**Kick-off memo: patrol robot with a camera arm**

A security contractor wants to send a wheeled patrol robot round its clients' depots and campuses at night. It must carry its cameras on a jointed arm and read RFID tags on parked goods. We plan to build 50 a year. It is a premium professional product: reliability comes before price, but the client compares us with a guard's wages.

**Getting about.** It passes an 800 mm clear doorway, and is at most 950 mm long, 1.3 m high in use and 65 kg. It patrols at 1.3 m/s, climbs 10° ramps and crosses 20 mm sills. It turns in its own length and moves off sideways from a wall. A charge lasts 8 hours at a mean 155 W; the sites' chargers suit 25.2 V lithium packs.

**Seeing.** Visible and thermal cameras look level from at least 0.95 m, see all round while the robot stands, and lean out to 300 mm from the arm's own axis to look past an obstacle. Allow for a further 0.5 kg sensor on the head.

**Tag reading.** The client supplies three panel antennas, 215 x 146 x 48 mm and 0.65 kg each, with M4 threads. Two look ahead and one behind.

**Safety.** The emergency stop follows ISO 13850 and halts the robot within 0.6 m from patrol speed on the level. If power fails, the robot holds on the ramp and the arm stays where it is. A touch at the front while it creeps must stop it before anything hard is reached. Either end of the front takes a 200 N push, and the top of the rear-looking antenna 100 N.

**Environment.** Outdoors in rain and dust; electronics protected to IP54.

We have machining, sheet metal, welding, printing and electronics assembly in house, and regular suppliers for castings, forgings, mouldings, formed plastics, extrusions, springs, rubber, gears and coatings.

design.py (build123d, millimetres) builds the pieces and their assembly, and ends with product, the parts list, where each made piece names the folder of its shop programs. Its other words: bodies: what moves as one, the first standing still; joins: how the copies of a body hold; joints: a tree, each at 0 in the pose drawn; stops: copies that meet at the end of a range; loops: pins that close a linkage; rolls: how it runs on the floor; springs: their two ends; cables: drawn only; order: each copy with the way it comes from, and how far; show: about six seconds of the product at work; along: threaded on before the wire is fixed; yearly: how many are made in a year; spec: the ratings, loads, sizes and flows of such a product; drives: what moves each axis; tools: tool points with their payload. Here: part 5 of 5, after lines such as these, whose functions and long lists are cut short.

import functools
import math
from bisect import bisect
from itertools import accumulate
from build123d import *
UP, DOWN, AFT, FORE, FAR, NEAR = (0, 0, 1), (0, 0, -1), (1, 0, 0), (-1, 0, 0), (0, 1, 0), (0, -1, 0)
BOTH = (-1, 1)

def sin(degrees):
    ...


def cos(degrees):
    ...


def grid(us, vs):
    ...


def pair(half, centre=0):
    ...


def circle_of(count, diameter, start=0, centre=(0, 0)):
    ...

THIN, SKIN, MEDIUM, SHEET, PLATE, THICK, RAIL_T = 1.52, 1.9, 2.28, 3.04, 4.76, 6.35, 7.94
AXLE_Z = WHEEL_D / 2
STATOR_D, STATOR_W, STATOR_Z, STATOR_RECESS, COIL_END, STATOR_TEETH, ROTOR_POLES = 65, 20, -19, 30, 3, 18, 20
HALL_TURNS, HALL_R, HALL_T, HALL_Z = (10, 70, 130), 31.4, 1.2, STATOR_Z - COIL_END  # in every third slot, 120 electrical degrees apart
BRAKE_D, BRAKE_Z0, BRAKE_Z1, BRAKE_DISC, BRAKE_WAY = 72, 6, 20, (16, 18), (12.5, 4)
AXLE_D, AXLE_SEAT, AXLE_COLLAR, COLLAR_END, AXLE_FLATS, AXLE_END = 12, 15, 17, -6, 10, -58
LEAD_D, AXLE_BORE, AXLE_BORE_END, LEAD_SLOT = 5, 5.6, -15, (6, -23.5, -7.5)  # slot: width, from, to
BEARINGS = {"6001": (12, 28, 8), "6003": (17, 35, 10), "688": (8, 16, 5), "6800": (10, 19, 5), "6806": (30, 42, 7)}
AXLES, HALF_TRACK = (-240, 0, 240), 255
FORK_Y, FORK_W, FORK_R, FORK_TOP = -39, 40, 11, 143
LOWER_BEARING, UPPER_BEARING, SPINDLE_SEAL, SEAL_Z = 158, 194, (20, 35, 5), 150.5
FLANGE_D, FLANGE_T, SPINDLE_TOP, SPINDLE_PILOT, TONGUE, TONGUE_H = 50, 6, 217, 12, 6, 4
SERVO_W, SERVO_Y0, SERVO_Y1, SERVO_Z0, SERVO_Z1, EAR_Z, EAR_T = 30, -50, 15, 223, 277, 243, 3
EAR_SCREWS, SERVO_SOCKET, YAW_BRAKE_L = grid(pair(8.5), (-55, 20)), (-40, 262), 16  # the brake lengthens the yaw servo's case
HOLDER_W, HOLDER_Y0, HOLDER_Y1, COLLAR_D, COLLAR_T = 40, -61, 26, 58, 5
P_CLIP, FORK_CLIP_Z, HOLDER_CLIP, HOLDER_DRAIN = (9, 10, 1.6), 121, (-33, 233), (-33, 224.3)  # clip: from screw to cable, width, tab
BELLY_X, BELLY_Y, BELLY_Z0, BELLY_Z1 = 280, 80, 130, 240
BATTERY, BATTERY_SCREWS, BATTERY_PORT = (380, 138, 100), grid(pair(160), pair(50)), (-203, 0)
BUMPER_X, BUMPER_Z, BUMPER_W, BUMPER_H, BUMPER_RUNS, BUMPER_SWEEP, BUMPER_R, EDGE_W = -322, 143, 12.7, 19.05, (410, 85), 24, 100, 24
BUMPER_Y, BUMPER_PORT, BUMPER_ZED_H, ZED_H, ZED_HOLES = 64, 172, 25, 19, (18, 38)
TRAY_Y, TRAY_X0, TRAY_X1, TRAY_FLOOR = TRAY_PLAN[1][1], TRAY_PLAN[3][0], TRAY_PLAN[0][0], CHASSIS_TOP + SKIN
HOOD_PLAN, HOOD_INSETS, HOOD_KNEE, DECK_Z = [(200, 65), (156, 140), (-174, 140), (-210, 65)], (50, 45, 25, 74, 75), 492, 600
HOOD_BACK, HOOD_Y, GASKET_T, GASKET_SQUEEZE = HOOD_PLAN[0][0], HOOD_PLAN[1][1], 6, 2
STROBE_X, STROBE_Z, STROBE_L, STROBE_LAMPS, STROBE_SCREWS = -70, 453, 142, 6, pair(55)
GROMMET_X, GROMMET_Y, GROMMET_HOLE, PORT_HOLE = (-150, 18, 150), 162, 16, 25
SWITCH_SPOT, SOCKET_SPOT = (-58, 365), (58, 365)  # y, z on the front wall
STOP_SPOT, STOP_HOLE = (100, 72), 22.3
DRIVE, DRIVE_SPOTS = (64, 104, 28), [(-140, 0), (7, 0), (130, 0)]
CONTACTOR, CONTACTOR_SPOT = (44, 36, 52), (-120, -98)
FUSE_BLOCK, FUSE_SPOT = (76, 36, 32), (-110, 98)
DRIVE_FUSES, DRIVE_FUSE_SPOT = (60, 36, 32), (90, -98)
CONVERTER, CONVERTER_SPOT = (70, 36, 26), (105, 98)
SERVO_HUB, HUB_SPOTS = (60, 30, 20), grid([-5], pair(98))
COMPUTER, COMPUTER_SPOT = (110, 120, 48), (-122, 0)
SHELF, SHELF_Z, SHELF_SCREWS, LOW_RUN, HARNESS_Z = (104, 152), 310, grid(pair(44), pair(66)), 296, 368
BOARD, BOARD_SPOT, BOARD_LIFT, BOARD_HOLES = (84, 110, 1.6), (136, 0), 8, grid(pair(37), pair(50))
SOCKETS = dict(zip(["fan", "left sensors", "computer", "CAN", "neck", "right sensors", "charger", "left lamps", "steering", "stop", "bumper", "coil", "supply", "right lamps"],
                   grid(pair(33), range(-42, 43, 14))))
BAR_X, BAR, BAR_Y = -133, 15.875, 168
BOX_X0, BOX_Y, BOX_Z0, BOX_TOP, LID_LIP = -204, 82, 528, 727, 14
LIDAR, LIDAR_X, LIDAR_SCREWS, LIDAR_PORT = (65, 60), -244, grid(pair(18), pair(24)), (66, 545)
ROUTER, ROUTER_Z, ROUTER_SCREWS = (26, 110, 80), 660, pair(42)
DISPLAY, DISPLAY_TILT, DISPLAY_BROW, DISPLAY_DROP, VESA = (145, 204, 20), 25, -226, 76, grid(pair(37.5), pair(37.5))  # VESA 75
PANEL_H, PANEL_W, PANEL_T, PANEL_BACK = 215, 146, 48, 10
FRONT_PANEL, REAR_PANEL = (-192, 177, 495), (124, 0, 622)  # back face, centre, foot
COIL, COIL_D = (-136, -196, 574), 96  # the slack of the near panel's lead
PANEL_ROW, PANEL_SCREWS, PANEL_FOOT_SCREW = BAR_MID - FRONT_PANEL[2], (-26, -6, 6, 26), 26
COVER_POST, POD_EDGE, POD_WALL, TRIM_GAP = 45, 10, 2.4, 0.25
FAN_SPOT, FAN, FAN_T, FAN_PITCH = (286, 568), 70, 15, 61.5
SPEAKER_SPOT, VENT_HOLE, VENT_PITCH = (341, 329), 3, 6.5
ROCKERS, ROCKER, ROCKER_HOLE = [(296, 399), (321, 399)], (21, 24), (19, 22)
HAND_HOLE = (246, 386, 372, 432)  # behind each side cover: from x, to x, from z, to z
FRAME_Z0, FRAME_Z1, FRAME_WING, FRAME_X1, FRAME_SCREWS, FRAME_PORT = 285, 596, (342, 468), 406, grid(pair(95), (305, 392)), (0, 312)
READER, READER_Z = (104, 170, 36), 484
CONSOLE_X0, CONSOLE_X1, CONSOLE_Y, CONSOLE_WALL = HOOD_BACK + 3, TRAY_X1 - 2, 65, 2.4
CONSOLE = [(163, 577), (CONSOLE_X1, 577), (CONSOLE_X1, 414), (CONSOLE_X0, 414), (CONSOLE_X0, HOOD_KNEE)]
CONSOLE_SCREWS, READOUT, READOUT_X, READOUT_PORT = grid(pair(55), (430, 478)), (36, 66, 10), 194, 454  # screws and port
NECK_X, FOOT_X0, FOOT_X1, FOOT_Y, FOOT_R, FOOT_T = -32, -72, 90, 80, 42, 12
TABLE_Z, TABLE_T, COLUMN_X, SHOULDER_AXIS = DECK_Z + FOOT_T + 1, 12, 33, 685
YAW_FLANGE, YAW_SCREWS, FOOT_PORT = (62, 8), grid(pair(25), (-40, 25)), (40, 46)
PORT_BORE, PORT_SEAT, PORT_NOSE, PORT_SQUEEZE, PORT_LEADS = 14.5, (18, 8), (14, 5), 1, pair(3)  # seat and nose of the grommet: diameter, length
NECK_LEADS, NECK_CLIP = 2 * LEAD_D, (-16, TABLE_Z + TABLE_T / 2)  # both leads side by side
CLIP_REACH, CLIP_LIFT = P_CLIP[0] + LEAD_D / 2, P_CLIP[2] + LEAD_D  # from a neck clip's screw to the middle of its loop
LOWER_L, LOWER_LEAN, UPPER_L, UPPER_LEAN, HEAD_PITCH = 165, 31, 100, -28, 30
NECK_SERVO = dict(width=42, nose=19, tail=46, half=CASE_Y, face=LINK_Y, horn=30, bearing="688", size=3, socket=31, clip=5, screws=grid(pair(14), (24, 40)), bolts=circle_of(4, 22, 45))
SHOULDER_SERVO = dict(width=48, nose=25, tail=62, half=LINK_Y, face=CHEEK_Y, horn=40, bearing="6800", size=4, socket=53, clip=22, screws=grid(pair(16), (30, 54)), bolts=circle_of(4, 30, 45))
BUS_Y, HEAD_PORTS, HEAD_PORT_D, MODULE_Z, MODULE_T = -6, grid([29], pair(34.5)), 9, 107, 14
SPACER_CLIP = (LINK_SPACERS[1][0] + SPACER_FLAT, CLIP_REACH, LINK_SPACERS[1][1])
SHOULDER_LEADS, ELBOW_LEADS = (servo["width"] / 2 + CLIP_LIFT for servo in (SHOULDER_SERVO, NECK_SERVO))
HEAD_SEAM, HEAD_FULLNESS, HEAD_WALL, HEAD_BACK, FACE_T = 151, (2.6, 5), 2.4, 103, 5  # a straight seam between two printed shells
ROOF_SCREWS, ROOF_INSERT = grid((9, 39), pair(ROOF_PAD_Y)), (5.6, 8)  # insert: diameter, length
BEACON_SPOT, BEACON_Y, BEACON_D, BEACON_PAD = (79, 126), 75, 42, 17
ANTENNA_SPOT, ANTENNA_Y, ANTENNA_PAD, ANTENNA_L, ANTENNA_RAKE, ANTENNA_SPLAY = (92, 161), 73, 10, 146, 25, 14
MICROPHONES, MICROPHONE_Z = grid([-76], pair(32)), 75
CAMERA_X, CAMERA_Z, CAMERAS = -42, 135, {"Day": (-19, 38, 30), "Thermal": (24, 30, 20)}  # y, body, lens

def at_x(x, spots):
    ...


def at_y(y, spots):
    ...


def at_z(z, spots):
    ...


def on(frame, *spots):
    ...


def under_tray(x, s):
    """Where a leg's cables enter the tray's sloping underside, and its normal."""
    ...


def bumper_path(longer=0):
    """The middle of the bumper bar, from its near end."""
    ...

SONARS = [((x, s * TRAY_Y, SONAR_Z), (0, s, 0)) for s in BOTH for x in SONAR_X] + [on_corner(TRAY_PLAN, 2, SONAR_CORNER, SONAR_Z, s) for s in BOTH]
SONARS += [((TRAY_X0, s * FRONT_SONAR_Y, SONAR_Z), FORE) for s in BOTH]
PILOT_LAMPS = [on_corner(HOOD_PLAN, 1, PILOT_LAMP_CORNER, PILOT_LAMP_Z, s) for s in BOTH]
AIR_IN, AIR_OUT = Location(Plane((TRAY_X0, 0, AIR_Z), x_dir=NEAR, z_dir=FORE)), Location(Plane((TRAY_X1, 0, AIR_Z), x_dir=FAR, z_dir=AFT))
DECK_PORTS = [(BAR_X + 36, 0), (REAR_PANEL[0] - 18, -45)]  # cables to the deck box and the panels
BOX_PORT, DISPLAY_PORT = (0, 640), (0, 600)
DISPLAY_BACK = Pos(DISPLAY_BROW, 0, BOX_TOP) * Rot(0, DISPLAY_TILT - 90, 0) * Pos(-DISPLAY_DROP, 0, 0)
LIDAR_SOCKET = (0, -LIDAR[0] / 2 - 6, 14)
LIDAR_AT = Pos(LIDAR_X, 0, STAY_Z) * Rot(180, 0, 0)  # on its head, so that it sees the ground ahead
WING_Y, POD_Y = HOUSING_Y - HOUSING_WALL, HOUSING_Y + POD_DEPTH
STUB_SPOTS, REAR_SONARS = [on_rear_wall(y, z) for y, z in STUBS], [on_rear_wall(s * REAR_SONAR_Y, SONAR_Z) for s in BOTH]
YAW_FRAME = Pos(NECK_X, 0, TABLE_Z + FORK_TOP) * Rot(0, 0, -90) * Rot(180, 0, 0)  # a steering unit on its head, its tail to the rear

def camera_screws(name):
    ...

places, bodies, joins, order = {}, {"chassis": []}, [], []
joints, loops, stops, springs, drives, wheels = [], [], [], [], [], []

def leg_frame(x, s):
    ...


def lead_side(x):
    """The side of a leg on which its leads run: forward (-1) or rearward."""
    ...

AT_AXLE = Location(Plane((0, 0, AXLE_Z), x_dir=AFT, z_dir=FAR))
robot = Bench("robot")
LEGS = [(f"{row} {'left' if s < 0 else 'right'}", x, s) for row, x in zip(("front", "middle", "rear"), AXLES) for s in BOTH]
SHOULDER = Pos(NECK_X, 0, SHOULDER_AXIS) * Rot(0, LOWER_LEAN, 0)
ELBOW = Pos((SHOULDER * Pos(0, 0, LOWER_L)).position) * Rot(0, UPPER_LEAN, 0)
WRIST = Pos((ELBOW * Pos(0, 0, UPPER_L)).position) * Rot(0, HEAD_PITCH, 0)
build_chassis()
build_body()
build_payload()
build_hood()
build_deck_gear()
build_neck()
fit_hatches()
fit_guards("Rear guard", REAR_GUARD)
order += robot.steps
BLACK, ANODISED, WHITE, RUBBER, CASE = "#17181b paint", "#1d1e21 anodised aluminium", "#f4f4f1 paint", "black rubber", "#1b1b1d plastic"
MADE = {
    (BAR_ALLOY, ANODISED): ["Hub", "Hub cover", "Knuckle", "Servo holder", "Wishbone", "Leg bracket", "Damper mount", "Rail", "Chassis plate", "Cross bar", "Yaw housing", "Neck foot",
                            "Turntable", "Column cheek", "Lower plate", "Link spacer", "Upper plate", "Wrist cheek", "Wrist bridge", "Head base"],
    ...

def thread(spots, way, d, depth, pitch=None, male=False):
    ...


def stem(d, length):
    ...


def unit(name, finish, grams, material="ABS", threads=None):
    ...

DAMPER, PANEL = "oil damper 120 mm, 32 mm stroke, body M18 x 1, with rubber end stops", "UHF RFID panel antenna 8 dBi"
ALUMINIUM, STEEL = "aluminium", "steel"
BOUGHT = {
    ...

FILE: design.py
    "Drive fuse block": unit("mini blade fuse block, 6 ways, 32 V 80 A, with three 20 A and three 10 A fuses", CASE, 70),
    "Converter": unit("DC-DC converter 24 V to 12 V 8 A", "aluminium", 130, ALUMINIUM),
    "Computer": unit("fanless computer 12 V 25 W, with IMU, Ethernet, USB and RS-232 ports", "#44474c paint", 700, ALUMINIUM),
    "Router": unit("Ethernet router 12 V 6 W, IP67, passes 12 V on to two ports", "#44474c paint", 240, ALUMINIUM, thread(at_x(0, grid(ROUTER_SCREWS, [0])), FORE, 4, 8)),
    "Display": unit("outdoor touch panel computer 9 inch, Ethernet, 12 V 8 W", CASE, 620, "ABS", thread(at_z(0, VESA), DOWN, 4, 8)),
    "Lidar": unit("3D lidar, 360 x 59 degrees, 40 m, Ethernet, 12 V 6.5 W, IP67", CASE, 265, ALUMINIUM, thread(at_z(0, LIDAR_SCREWS), DOWN, 3, 5)),
    "Bumper edge": unit("rubber contact safety edge 24 x 19, 8.2 kilohm end resistor, switches in 5 mm, with end caps", "#3a3b3d rubber", 260, "rubber EPDM"),
    "Grommet": unit("rubber grommet 16 mm", RUBBER, 1, "rubber EPDM"), "Deck grommet": unit("rubber grommet 16 mm for 5 mm panels", RUBBER, 1, "rubber EPDM"),
    "Belly grommet": unit("rubber grommet 16 mm for 3 mm panels", RUBBER, 1, "rubber EPDM"), "Hood grommet": unit("rubber grommet 16 mm for 1.5 mm panels", RUBBER, 1, "rubber EPDM"),
    "Battery grommet": unit("rubber grommet 25 mm for 6.5 mm panels", RUBBER, 3, "rubber EPDM"), "Payload grommet": unit("rubber grommet 25 mm for 4 mm panels", RUBBER, 2, "rubber EPDM"),
    "Head grommet": unit("sealing grommet 9 mm for 10 mm panels and a 5 mm cable", RUBBER, 1, "rubber EPDM"),
    "Port grommet": unit("two-hole compression grommet 18 mm for two 5 mm cables", RUBBER, 3, "rubber EPDM"), "Yaw seal": unit("rotary lip seal 50 x 58 x 4 NBR", RUBBER, 5, "rubber NBR"),
    "Ultrasonic sensor": unit("sealed ultrasonic sensor M16, 24 V, RS-485", "white plastic", 18, "ABS", stem(16, 22)),
    "Main switch": unit("sealed main switch M16, 32 V 2 A", CASE, 45, "PA6", stem(16, 36)), "Charge socket": unit("charging socket M16, 2 poles and a pilot contact, 10 A, IP65 unplugged", "chrome", 18, "zinc", stem(16, 18)),
    "Stop button": unit("emergency stop button 22 mm, two normally closed contacts, 24 V 5 A", "#c0202a plastic", 45, "PA6", stem(22, 42)),
    "Pilot lamp": unit("LED pilot lamp 24 V 0.5 W, M6", "white plastic", 3, "PC", stem(6, 14)),
    "Strobe bar": unit("LED strobe bar, six lamps, 24 V 6 W", "#d8dae6 plastic", 60, "PC", thread(at_z(0, grid(STROBE_SCREWS, [0])), DOWN, 3, 6)),
    "Panel nut M6": {"bought": "ISO4035 M6x0.75"}, "Panel nut M10": {"bought": "ISO4035 M10x1"},
    "Panel nut M16": unit("panel nut M16 x 1", CASE, 1, "PA6", thread([(0, 0, 3)], UP, 16, 3, 1)), "Panel nut M22": unit("panel nut M22 x 1", CASE, 2, "PA6", thread([(0, 0, 5)], UP, 22, 5, 1)),
    "Panel back": unit(PANEL, BLACK, 420, ALUMINIUM, thread(at_x(0, grid(PANEL_SCREWS, [PANEL_ROW])), AFT, 4, 8) + thread(at_z(0, grid([-PANEL_BACK / 2], pair(PANEL_FOOT_SCREW))), DOWN, 4, 8)),
    "Panel radome": unit(PANEL, "#f4f4f1 plastic", 230, "ASA"),
    "Reader": unit("UHF RFID reader, six ports, 24 V 20 W, IP65", "aluminium", 900, ALUMINIUM),
    "Fan": unit("fan 70 x 15, 24 V 2 W, IP55", CASE, 45, "PBT"), "Air filter": unit("filter frame and finger guard for a 70 mm fan, IP54", CASE, 10),
    "Filter mat": unit("filter mat G3 for a 70 mm fan", "#2a2a2c rubber", 1, "foam"), "Filter cover": unit("snap-on louvred cover for a 70 mm filter frame", CASE, 11, "PA6"),
    "Hood plug": unit("blanking grommet 10 mm", RUBBER, 0.6, "rubber EPDM"),
    "Speaker": unit("weatherproof active loudspeaker 64 mm, with its amplifier, line input, 12 V 5 W", CASE, 90),
    "Rocker switch": unit("sealed lit rocker switch 21 x 24, two poles, 24 V 10 A", "#9c1a28 plastic", 7, "PA6"), "Readout": unit("potted panel display 36 x 66, USB, 5 V", "#6f74a4 plastic", 25),
    "Stub antenna": unit("stub antenna 2.4 GHz, bulkhead", "white plastic", 5, "ABS", stem(6, 10)),
    "Cover post": unit("hexagon standoff M4 x 45, male and female", "aluminium", 5, ALUMINIUM,
                       thread([(0, 0, 0)], UP, 4, 8, male=True) + thread([(0, 0, COVER_POST)], UP, 4, 10)),
    "Beacon": unit("LED warning lamp 42 mm, red, 12 V 2 W", "#b5121b plastic", 25, "PC", stem(10, BEACON_PAD + 8)),
    "Rod antenna": unit("rod antenna 5 dBi, elbow bulkhead", "white plastic", 16, "ABS", stem(6, ANTENNA_PAD + 6)),
    "Head module": unit("video server 12 V 5 W, with 4G, Wi-Fi and satellite radios, audio inputs and lamp outputs", "#44474c paint", 50, ALUMINIUM),
    "Servo hub": unit("servo bus hub 24 V 10 A, RS-485, keyed sockets, fused 3 A a servo", CASE, 45),
    "Microphone": unit("microphone 5 V with wind shield", CASE, 6),
    "Roof insert": unit("stainless heat-set insert M4 x 8", "stainless steel", 0.8, STEEL, thread([(0, 0, ROOF_INSERT[1])], UP, 4, ROOF_INSERT[1])),
    "Day camera": unit("network camera 1080p, 12 V 3 W", CASE, 110, ALUMINIUM, thread(at_x(CAMERA_X, camera_screws("Day")), AFT, 3, 6)),
    "Thermal camera": unit("thermal camera 256 x 192, 12 V 1 W", CASE, 60, ALUMINIUM, thread(at_x(CAMERA_X, camera_screws("Thermal")), AFT, 3, 6)),
    "Day window": unit("glass window 36 x 2", "clear", 5, "glass"), "Thermal window": unit("germanium window 26 x 2", "#3a3440 paint", 6, "glass"),
}
BOUGHT.update({f"Bearing {name} {which}": {"bought": f"BEARING {name}"} for name in ("6001", "6003") for which in ("inner", "outer")})
STANDARDS = {"Cap": "ISO4762 M", "Button": "ISO7380 M", "Countersunk": "ISO10642 M", "Tapping": "TAPPING "}
BOUGHT.update({name: {"bought": STANDARDS[name.split()[0]] + name.split()[-1].lstrip("MST")} for name in places if " screw " in name})

pieces = {name: {"folder": name.lower().replace(" ", "_"), "material": material, "finish": finish} for (material, finish), names in MADE.items() for name in names} | BOUGHT
pieces["Axle"]["threads"] = thread([(0, 0, AXLE_END)], DOWN, 10, FORK_Y - THICK - 1.5 - AXLE_END, 1, True)
pieces["Spindle"]["threads"] = thread([(0, 0, SPINDLE_TOP)], UP, 17, SPINDLE_TOP - UPPER_BEARING - BEARINGS["6003"][2], 1, True)


def cable(d, *route, finish=RUBBER):
    """A route is corners, which are rounded to 3.5 diameters. A name in it is the body that carries the corners after it."""
    body, corners = "chassis", []
    for item in route:
        if isinstance(item, str):
            body = item
        else:
            corners.append((body, Vector(item)))
    legs = [b - a for (_, a), (_, b) in zip(corners, corners[1:])]
    through = [(*corners[0], legs[0])]
    for (body, p), a, b in zip(corners[1:], legs, legs[1:]):
        a, b, r, half = a.normalized(), b.normalized(), 3.5 * d, a.get_angle(b) / 2
        back = r * sin(half) / cos(half)
        crown = [(body, p + (b - a).normalized() * (r / cos(half) - r), a + b)] if half > 35 else []
        through += [(body, p - a * back, a), *crown, (body, p + b * back, b)]
    through.append((*corners[-1], legs[-1]))
    kept = [row for row, before in zip(through, [None, *through]) if not before or (row[1] - before[1]).length > 0.5]
    return {"d": d, "finish": finish, "through": [[body, [round(v, 2) for v in p], [round(v, 4) for v in way.normalized()]] for body, p, way in kept]}


def plug(size, spot, along, row, height, floor=TRAY_FLOOR):
    """From a height down into one of the two rows of sockets on a unit."""
    x, y = spot[0] + along, spot[1] + row * (size[1] / 2 - 8)
    return [(x, y, height), (x, y, floor + size[2] - 5)]


def to_board(name, height=HARNESS_Z):
    x, y = BOARD_SPOT[0] + SOCKETS[name][0], BOARD_SPOT[1] + SOCKETS[name][1]
    return [(x, y, height), (x, y, SHELF_Z + BOARD_LIFT + BOARD[2])]


def to_computer(along, row, height=HARNESS_Z + 20):
    return plug(COMPUTER, COMPUTER_SPOT, along, row, height, SHELF_Z + SHEET)


def fuse(way, height=LOW_RUN):
    return plug(FUSE_BLOCK, FUSE_SPOT, -26 + 10 * (way % 6), 1 - 2 * (way // 6), height)[::-1]


def drive_fuse(way, height):
    return plug(DRIVE_FUSES, DRIVE_FUSE_SPOT, -18 + 7 * way, -1, height)[::-1]


def to_reader(y, row, x=300):
    z = READER_Z + row * 28
    return [(x, y, z), (TRAY_X1 + SKIN + READER[2] - 5, math.copysign(READER[1] / 2 - 8, y), z)]


def to_payload(k):
    """Through the port in the rear wall; its six cables lie in a ring."""
    y, z = circle_of(6, 13, 0, FRAME_PORT)[k]
    return [(TRAY_X1 - 26, y * 6, z + 40), (TRAY_X1 - 22, y, z), (TRAY_X1 + 60 + 6 * k, y, z)]


def leg_cables(name, x, s, gx):
    """The wheel's lead is clipped to the fork and to the servo's holder; the loop between them lies above the tyre, and is long enough for either lock."""
    frame, toward = leg_frame(x, s), lead_side(x)
    spot, out = under_tray(gx, s)
    inlet = lambda u: [spot + Vector(u, 0, 0) + out * 36, spot + Vector(u, 0, 0) - out * 42]
    drive_x, u, lift = DRIVE_SPOTS[AXLES.index(x)][0], s * toward, P_CLIP[2] + LEAD_D / 2
    back, flank, run_y, turn_y = FORK_Y - THICK - lift, u * (HOLDER_W / 2 + lift), HOLDER_CLIP[0] - P_CLIP[0], AXLE_END - 26
    motor = on(frame * AT_AXLE, (STATOR_RECESS / 2, 0, -9.3), (-0.2, 0, -14.7), (-0.2, 0, turn_y))
    fork = on(frame, (0, turn_y, AXLE_Z + 35.5), (0, back, AXLE_Z + 35.5), (0, back, 141))
    loop = on(frame, (u * 50, -42, 141), (u * 58, -6, 168), (flank, run_y, 196), (flank, run_y, 256))
    y, far = s * (HALF_TRACK + SERVO_SOCKET[0]), gx + toward * (26 if x else 52)
    outer = far + toward * 32 * (x == 0)
    wheel_lead = cable(LEAD_D, f"{name} steering", *motor, *fork, f"{name} knuckle", *loop, (outer, y, 256), "chassis", (outer, s * 200, 216), *inlet(2.6),
                       *plug(DRIVE, (drive_x, 0), max(-20, min(20, gx - drive_x)), s, LOW_RUN))
    hall_wires = cable(1.5, f"{name} steering", *on(frame * AT_AXLE, (10, -3, -11), (10, -3, STATOR_Z - 1), (17.5, -5, STATOR_Z - 1), (19, -5.5, HALL_Z)))
    brake_wires = cable(2, f"{name} steering", *on(frame * AT_AXLE, (*BRAKE_WAY, -10), (*BRAKE_WAY, BRAKE_Z0)))
    servo_lead = cable(4, f"{name} knuckle", (x + toward * (SERVO_W / 2 - 3), y, SERVO_SOCKET[1]), (far, y, SERVO_SOCKET[1]), "chassis", (far, s * 200, 222), *inlet(-2.6),
                       *plug(SERVO_HUB, HUB_SPOTS[s > 0], x / 12, s, LOW_RUN + 6))
    return [wheel_lead, hall_wires, brake_wires, servo_lead]


def pack_lead(s, y, x, z, low):
    """From a side of the battery's plug through a loop in the belly's nose, which lets the pack down by 150 mm, to where it rises through the port."""
    px = BATTERY_PORT[0]
    return [(px + 3, s * 12, z), (px + 3, s * 58, z), (px - 58, s * 58, low), (px - 62, y, 216), (x, y, 216)]


def neck_run(s):
    """From under the foot's grommet to the clip on the shoulder's servo; s is the side of the lead.
    The level loop behind the column is 300 mm long, of which the yaw takes up to 270; the upright one is 157, of which the shoulder takes up to 125."""
    y, port = s * LEAD_D / 2, (FOOT_PORT[0] + PORT_LEADS[s > 0], FOOT_PORT[1])
    x, z = NECK_X + COLUMN_X + CLIP_LIFT, NECK_CLIP[1] + CLIP_REACH
    yaw_loop = [(*port, z + 6 - y), (94, 30, z + 6 - y), (94, -78, z - y), (x, -78, z - y), "column", (x, -46, z - y)]
    shoulder_loop = [(x, -6, z - y), (x + 5 + y, 52, z), (x + 7 + y, 52, z + 36), "lower link", *on(SHOULDER, (SHOULDER_LEADS, y, -5))]
    return [(*port, 480), *yaw_loop, *shoulder_loop]

def elbow_run(s):
    """From the clip on the spacer to the one on the elbow's servo: 150 mm, of which the elbow takes up to 128. The slack lies between the lower link's plates."""
    x, y, z = SPACER_CLIP[0] + CLIP_LIFT, s * LEAD_D / 2, SPACER_CLIP[2]
    return [*on(SHOULDER, (x, y, z - 10), (x, y, z + 14), (-12, y, 123), (46, y, 147)), "upper link", *on(ELBOW, (ELBOW_LEADS, y, -37))]


def wrist_run(y):
    """Out through a cheek's window in a loop with slack for pitch and pan, and up into a port of the head."""
    x, port = HEAD_PORTS[y > 0]
    out = math.copysign(55, y)
    return ["wrist", *on(WRIST, (-24, y, 35), (-16, out, 33), (x + 1, out, 23), (x, port, 43)), "head"]


# Supply rails. The battery, 25.2 V and 60 A, has its own fuse and feeds the fuse block; the main switch works its protection's enable input.
#   Drive rail, 50 A maxi fuse, behind the contactor, for all 17 axes: 20 A at rated torque, 60 A for two seconds, which the controller doesn't let the drives exceed.
#     It ends in the drive fuse block, which gives each branch a fuse of its own:
#     Wheels, 3 x 20 A on 2.5 mm2: three dual drivers, 8 A peak a wheel, each with two brake outputs; phases, Hall sensors and brake are in one lead through each axle.
#     Steering, 2 x 10 A on 2.5 mm2: two servo hubs, 1.5 A peak and a 3 A fuse a servo; supply and RS-485 in one lead.
#     Neck, 10 A on 1 mm2: five servos in a chain from the yaw servo, 8 A together; encoders and brakes are inside, and each servo lifts its own brake.
#   Controller rail, 3 A: the board, ten ultrasonic sensors, strobes, pilot lamps, the body's fan and the contactor's coil. Drivers on CAN, servos and sensors on RS-485, computer on RS-232.
#   Computer rail, 5 A, to 12 V 8 A from the converter: computer with its readout, loudspeaker, router with display and lidar, and the head's module, which feeds cameras, microphones, beacons and antennas.
#   Payload rail, 5 A: one rocker switches the reader, the other the housing's fans (one in, one out).
#   The charge socket, 10 A, goes to the battery's own one-way port: its pins are dead, it charges with the main switch off, and its pilot contact keeps the contactor open.
# The red cables of the battery and the drive rail are single cores, each with a black return to the fuse block's bar; all others hold both poles.
# Each lead into the hood has an in-line plug behind a hatch, and each lead into the white housing one behind a hand hole.
# Leads are threaded before their contacts go into the plugs; those that end at one socket are spliced into one plug, and the plugs aren't drawn
# Stop circuit, two channels: one contact of the stop button feeds the contactor's coil, the other the drivers' safe-torque-off inputs, by a pair in the CAN lead.
#   Both return through a transistor that is on only while the bumper's edge shows its 8.2 kilohm: a touch, a short and a break all stop the robot.
#   The controller reads both contacts, the edge and the contactor's mirror contact, has a switch in each channel, and allows no reset while they disagree.
#   It can bridge the edge's transistor to back away; nothing lies across the button. Each kind of lead has a plug that fits no other socket of the board.
# The lidar sees obstacles and drops ahead: the robot slows to 0.3 m/s within 1.5 m of one, and to 0.1 m/s within 0.5 m. It reverses at 0.1 m/s, by the rear sensors.
RED, COAX = "#b02020 plastic", "white plastic"
cables = [lead for name, x, s in LEGS for lead in leg_cables(name, x, s, GROMMET_X[AXLES.index(x)])]
px, pz = BATTERY_PORT[0], BELLY_Z0 + BATTERY[2] - 30
cables += [
    cable(6, *pack_lead(-1, -6, px, pz - 4, 152), (px, -6, 318), (px + 4, 88, 345), *fuse(6, 345)[::-1], finish=RED),
    cable(3, *pack_lead(-1, -2.5, px + 7, pz + 5, 166), (px + 7, -2.5, 290), (px + 7, SWITCH_SPOT[0], 330), (px + 7, *SWITCH_SPOT), (TRAY_X0 + 36, *SWITCH_SPOT)),
    cable(6, *pack_lead(1, 6, px, pz - 4, 152), (px, 6, 285), (px + 8, 108, 320), *fuse(0, 320)[::-1]),
    cable(4, *pack_lead(1, 2, px + 7, pz + 5, 166), (px + 7, 2, 290), (px + 7, SOCKET_SPOT[0], 330), (px + 7, *SOCKET_SPOT), (TRAY_X0 + 18, *SOCKET_SPOT)),
    cable(3, (TRAY_X0 + 18, SOCKET_SPOT[0] + 4, SOCKET_SPOT[1]), (-205, SOCKET_SPOT[0] + 4, SOCKET_SPOT[1]), (-185, 84, HARNESS_Z + 8), (85, 84, HARNESS_Z + 8), *to_board("charger", HARNESS_Z + 8)),
    cable(3, *on(AIR_IN, (0, 0, -SKIN - FAN_T), (0, 0, -SKIN - FAN_T - 24)), (-110, -80, 400), (80, -80, 400), *to_board("fan", 400)),
    cable(6, *fuse(7, 385), *plug(CONTACTOR, CONTACTOR_SPOT, -8, -1, 385), finish=RED),
    cable(6, *plug(CONTACTOR, CONTACTOR_SPOT, 8, -1, 330)[::-1], *plug(DRIVE_FUSES, DRIVE_FUSE_SPOT, -10, 1, 330), finish=RED),
    cable(4, *fuse(2, 330), *plug(CONVERTER, CONVERTER_SPOT, -20, 1, 330)),
    cable(3, *fuse(3, HARNESS_Z), (150, 108, HARNESS_Z), *to_board("supply")),
    cable(3, *plug(CONTACTOR, CONTACTOR_SPOT, 8, 1, HARNESS_Z)[::-1], (140, -88, HARNESS_Z), *to_board("coil")),
    cable(4, *plug(CONVERTER, CONVERTER_SPOT, -20, -1, HARNESS_Z + 20)[::-1], (-60, 88, HARNESS_Z + 20), *to_computer(40, 1)),
    cable(3, *to_computer(40, -1)[::-1], *to_board("computer", HARNESS_Z + 20)),
    cable(3, *to_board("CAN", 345)[::-1], (20, -7, 345), (20, -7, LOW_RUN), *plug(DRIVE, DRIVE_SPOTS[1], -5, -1, LOW_RUN)),
    cable(3, (*STOP_SPOT, DECK_Z - 42), (*STOP_SPOT, 420), *to_board("stop", 400)),
    cable(3, (BUMPER_X - BUMPER_W - 10, 0, BUMPER_Z + BUMPER_H / 2), (BUMPER_X - BUMPER_W - 10, 0, BUMPER_PORT), (px - 22, 0, BUMPER_PORT), (px - 22, 0, 216), (px - 7, 0, 230), (px - 7, 0, 272),
          (px - 5, -20, 292), (px + 2, -125, 300), (px + 40, -125, 335), (150, -125, 335), (150, -70, HARNESS_Z), *to_board("bumper")),
]
for k, spot in enumerate(DRIVE_SPOTS):
    cables.append(cable(4, *fuse(8 + k, LOW_RUN + 4), *[(spot[0] - 36, 80, LOW_RUN + 4)] * (k > 0), *plug(DRIVE, spot, -20, 1, LOW_RUN + 4)))
    cables.append(cable(4, *drive_fuse(3 + k, LOW_RUN + 4), *[(spot[0] + 50, -76, LOW_RUN + 4)] * (k < 2), *plug(DRIVE, spot, -16, -1, LOW_RUN + 4), finish=RED))
    if k:
        cables.append(cable(3, *plug(DRIVE, DRIVE_SPOTS[k - 1], 12, 1, LOW_RUN - 8)[::-1], *plug(DRIVE, spot, -12, 1, LOW_RUN - 8)))
for s, hand, hub in zip(BOTH, ("left", "right"), HUB_SPOTS):
    cables += [cable(4, *drive_fuse(1 + (s > 0), 322), *[(30, -70, 322)] * (s > 0), *plug(SERVO_HUB, hub, -12, -s, 322), finish=RED),
               cable(4, *fuse(11, 405), *plug(SERVO_HUB, hub, 0, -s, 405)),
               cable(3, *plug(SERVO_HUB, hub, 12, -s, HARNESS_Z - 10)[::-1], (80, s * 84, HARNESS_Z - 10), *to_board("steering", HARNESS_Z - 10)),
               cable(3, (STROBE_X, s * HOOD_Y, STROBE_Z), (STROBE_X, s * 105, STROBE_Z), (140, s * 90, 420), *to_board(f"{hand} lamps", 400)),
               cable(3, Vector(PILOT_LAMPS[s > 0][0]) - Vector(PILOT_LAMPS[s > 0][1]) * 14, Vector(PILOT_LAMPS[s > 0][0]) - Vector(PILOT_LAMPS[s > 0][1]) * 34, *to_board(f"{hand} lamps", 410))]
for spot, way in SONARS:
    stem, s = [Vector(spot) - Vector(way) * d for d in (22, 44)], math.copysign(1, spot[1])
    cables.append(cable(3, *stem, (stem[1].X + 10, s * 135, 345), (70, s * 100, HARNESS_Z), *to_board("left sensors" if s < 0 else "right sensors")))

module = lambda x, y, z: [(x, y, z), (x, y, MODULE_Z + MODULE_T)]
yaw_socket = lambda s: on(YAW_FRAME, (-s * (SERVO_W / 2 - 3), *SERVO_SOCKET), (-s * (SERVO_W / 2 + 22), *SERVO_SOCKET))
bus, shoulder_bus = (servo["width"] / 2 + 3.5 for servo in (NECK_SERVO, SHOULDER_SERVO))
shoulder_socket = lambda s: on(SHOULDER, *((shoulder_bus, BUS_Y, SHOULDER_SERVO["socket"] + s * d) for d in (5, 11)))
cables += [
    cable(4, *drive_fuse(0, 395), (20, -60, 420), (8, 37, 430), *yaw_socket(1)[::-1], finish=RED),
    cable(4, *fuse(4, 420), (-20, 100, 470), *yaw_socket(1)[::-1]),
    cable(3, *to_board("neck", 420)[::-1], (8, 37, 440), *yaw_socket(1)[::-1]),
    cable(LEAD_D, *yaw_socket(-1), (48, -37, 480), *neck_run(-1), *on(SHOULDER, (SHOULDER_LEADS, -LEAD_D / 2, 31)), *shoulder_socket(-1)[::-1]),
    cable(LEAD_D, "lower link", *shoulder_socket(1), *elbow_run(-1), *on(ELBOW, (ELBOW_LEADS, -LEAD_D / 2, 12), (bus, BUS_Y, 22), (bus, BUS_Y, NECK_SERVO["socket"] - 5))),
    cable(LEAD_D, "upper link", *on(ELBOW, (bus, BUS_Y, NECK_SERVO["socket"] + 5), (bus, BUS_Y, UPPER_L - NECK_SERVO["socket"] - 5))),
    cable(LEAD_D, "upper link", *on(ELBOW, (bus, BUS_Y, UPPER_L - NECK_SERVO["socket"] + 5), (bus + 1, BUS_Y, UPPER_L + 10)), *wrist_run(BUS_Y),
          *on(WRIST, (*HEAD_PORTS[0], 81), (NECK_SERVO["socket"], -bus - 3, 81 + 8))),
    cable(LEAD_D, *to_computer(20, 1, 430)[::-1], (10, 45, 450), *neck_run(1), *on(SHOULDER, (SHOULDER_LEADS, LEAD_D / 2, 60)), *elbow_run(1),
          *on(ELBOW, (ELBOW_LEADS, LEAD_D / 2, UPPER_L + 8)), *wrist_run(-BUS_Y), *on(WRIST, (*HEAD_PORTS[1], 146), *module(44, -4, 146))),
]
for y, _, _ in CAMERAS.values():
    cables.append(cable(3, "head", *on(WRIST, (CAMERA_X, y, CAMERA_Z), (-20, y, CAMERA_Z), *module(24, y * 0.8, 142))))
for s in BOTH:
    cables += [cable(d, "head", *on(WRIST, *route)) for d, route in (
        (3, [*at_y(s * (BEACON_Y - BEACON_PAD - 8), [BEACON_SPOT]), *at_y(s * 32, [BEACON_SPOT]), *module(56, s * 18, 146)]),
        (2, [*at_y(s * (ANTENNA_Y - ANTENNA_PAD - 6), [ANTENNA_SPOT]), *at_y(s * 40, [ANTENNA_SPOT]), *module(56, s * 6, 156)]),
        (2, [(*MICROPHONES[s > 0], MICROPHONE_Z + 9), (*MICROPHONES[s > 0], 100), (-42, s * 50, 104), (0, s * 50, 136), *module(32, s * 22, 140)]))]

dx = DECK_PORTS[0][0]
panel_back = lambda s, z: [(FRONT_PANEL[0] + 24, s * (FRONT_PANEL[1] + 45), z), (FRONT_PANEL[0], s * (FRONT_PANEL[1] + 45), z)]
coil = [(COIL[0] + COIL_D / 2 * sin(-a), COIL[1] - a / 55, COIL[2] + COIL_D / 2 * cos(a)) for a in range(0, 801, 20)]
from_reader = lambda k, y, row: [*to_reader(y, row)[::-1], *to_payload(k)[::-1]]
cables += [
    cable(5, *to_computer(0, 1, 440)[::-1], (dx - 3, 0, 500), (dx - 3, 0, BOX_PORT[1]), (BOX_X0 + SKIN + ROUTER[0], 0, BOX_PORT[1])),
    cable(4, (BOX_X0 + 18, 0, ROUTER_Z - ROUTER[2] / 2), (BOX_X0 + 18, *DISPLAY_PORT), (-232, *DISPLAY_PORT), *on(DISPLAY_BACK, (0, 0, -26), (0, 0, 0))),
    cable(4, (BOX_X0 + 20, 48, ROUTER_Z - ROUTER[2] / 2), (BOX_X0 + 20, *LIDAR_PORT), (BOX_X0 - 12, *LIDAR_PORT), *on(LIDAR_AT, (0, -LIDAR_PORT[0], LIDAR_SOCKET[2]), LIDAR_SOCKET)),
    cable(4.5, *from_reader(0, 77, -1), (100, 20, 452), (dx + 1.5, 2.6, 452), (dx + 1.5, 2.6, 626), (BAR_X + 8, 60, 622), (BAR_X + 8, 185, 622), (-150, 222, 560), *panel_back(1, 520), finish=COAX),
    cable(4.5, *from_reader(3, -77, -1), (100, -20, 452), (dx + 1.5, -2.6, 452), (dx + 1.5, -2.6, 626), (BAR_X + 8, -60, 622), (BAR_X + 8, -150, 622), (-108, -185, 628), *coil, (-166, -224, 540), *panel_back(-1, 510), finish=COAX),
    cable(4.5, *from_reader(2, -77, 0), (DECK_PORTS[1][0], -45, 480), (*DECK_PORTS[1], 660), (REAR_PANEL[0], -45, 660), finish=COAX),
    cable(4, *to_computer(20, -1, 400)[::-1], (150, -10, 400), *to_payload(1), *to_reader(77, 0)),
]
through_duct = lambda k, y=-168: [(x, v, z) for x, z in [circle_of(6, 12, 0, (HAND_HOLE[1] - 24, HAND_HOLE[2] + 16))[k]] for v in (-110, y)]
rocker = lambda k, u: (ROCKERS[k][0] + u, POD_WALL + 19 - POD_Y, ROCKERS[k][1] - 2.4)
fan = lambda s: [(FAN_SPOT[0], s * 105, FAN_SPOT[1] - 50), (FAN_SPOT[0], s * 105, FAN_SPOT[1]), (FAN_SPOT[0], s * (WING_Y - FAN_T), FAN_SPOT[1])]
to_rocker = lambda k, u: [(ROCKERS[k][0] + u, rocker(k, u)[1], 378), rocker(k, u)]
cables += [cable(3, *fuse(5, 350), (150, 100, 350), *to_payload(5), *through_duct(3 + k), *to_rocker(k, -4.4)) for k in (0, 1)]
cables += [
    cable(3, *to_rocker(0, 4.4)[::-1], *through_duct(2)[::-1], *to_reader(-77, 1, 315)),
    *(cable(3, *to_rocker(1, 4.4)[::-1], *through_duct(s > 0)[::-1], *fan(s)) for s in BOTH),
    cable(3, *to_computer(0, -1, 410)[::-1], (150, -30, 410), *to_payload(4), *through_duct(5, -158), (SPEAKER_SPOT[0], -153, SPEAKER_SPOT[1]), (SPEAKER_SPOT[0], POD_WALL + 24 - POD_Y, SPEAKER_SPOT[1])),
    cable(3, *to_computer(-20, -1, 420)[::-1], (150, 0, READOUT_PORT), (CONSOLE_X1 - 6, 0, READOUT_PORT), (CONSOLE_X1 - 6, 0, 515), (READOUT_X, 0, 548), (READOUT_X, 0, CONSOLE[0][1] - READOUT[2])),
    *(cable(2, spot - way * 10, spot - way * 30, *to_reader(-77, 0.5 * k - 0.25, 330)) for k, (spot, way) in enumerate(STUB_SPOTS)),
    cable(3, *to_board("right sensors", 385)[::-1], (TRAY_X1 - 32, 0, 385), (TRAY_X1 - 32, *FRAME_PORT), (340, *FRAME_PORT), *(REAR_SONARS[1][0] - REAR_SONARS[1][1] * d for d in (60, 22))),
    cable(3, *(spot - way * d for (spot, way), ends in zip(REAR_SONARS, ((22, 44), (44, 22))) for d in ends)),
]

# Screws and grub screws are set with medium threadlocker, but those that touch plastic have a dry nylon patch instead; neither is drawn
# IP54 holds for the body and the head. The neck's leads pass tight grommets; fixed seams and the other grommets are closed with silicone, which isn't drawn
# The body's fan draws filtered air through the front wall and sends it out into the white housing.
# The belly, the deck box and the white housing only keep off the rain and drain below; the units in them are sealed.
# The joints' ranges are the servos'; the controller keeps the neck clear of the deck box and the rear panel.
# With a further sensor on the head, it draws the neck in after 30 s stretched out level.
product = {
    "name": "Six-wheeled security patrol rover with a sensor neck",
    "yearly": 50,
    "pieces": pieces,
    "bodies": bodies,
    "joins": joins,
    "joints": joints,
    "loops": loops,
    "stops": stops,
    "springs": springs,
    "drives": drives,
    "tools": [{"on": "Head upper-1", "at": list((WRIST * Pos(0, 0, HEAD_SEAM)).position), "payload_kg": 0.5}],
    "rolls": {"along": FORE, "wheels": wheels},
    "cables": cables,
    "order": order,
    "show": [
        {"move": {"roll": 600, "head pitch": -HEAD_PITCH}, "seconds": 1.6},
        {"move": {"shoulder": -28, "elbow": 50, "head pitch": -52, "neck yaw": 75}, "seconds": 1.1},
        {"move": {"neck yaw": -80, "head pan": -40}, "seconds": 1.4},
        {"move": {"neck yaw": 0, "head pan": 0, **{f"{name} steer": 60 for name, _, _ in LEGS}}, "seconds": 1.1},
        {"move": {"shoulder": 0, "elbow": 0, "head pitch": 0, **{f"{name} steer": 0 for name, _, _ in LEGS}}, "seconds": 1.2},
    ],
    "spec": {"grams": 50000, "volts": 25.2, "watts": 155, "run_hours": 8, "ip": 54,
             "loads": [{"on": "Bumper bar-1", "newtons": 200, "way": AFT, "at": list(bumper_path() @ 0.02)},
                       {"on": "Panel back-3", "newtons": 100, "way": FORE, "at": [REAR_PANEL[0], 0, REAR_PANEL[2] + PANEL_H - 10]}]},
}
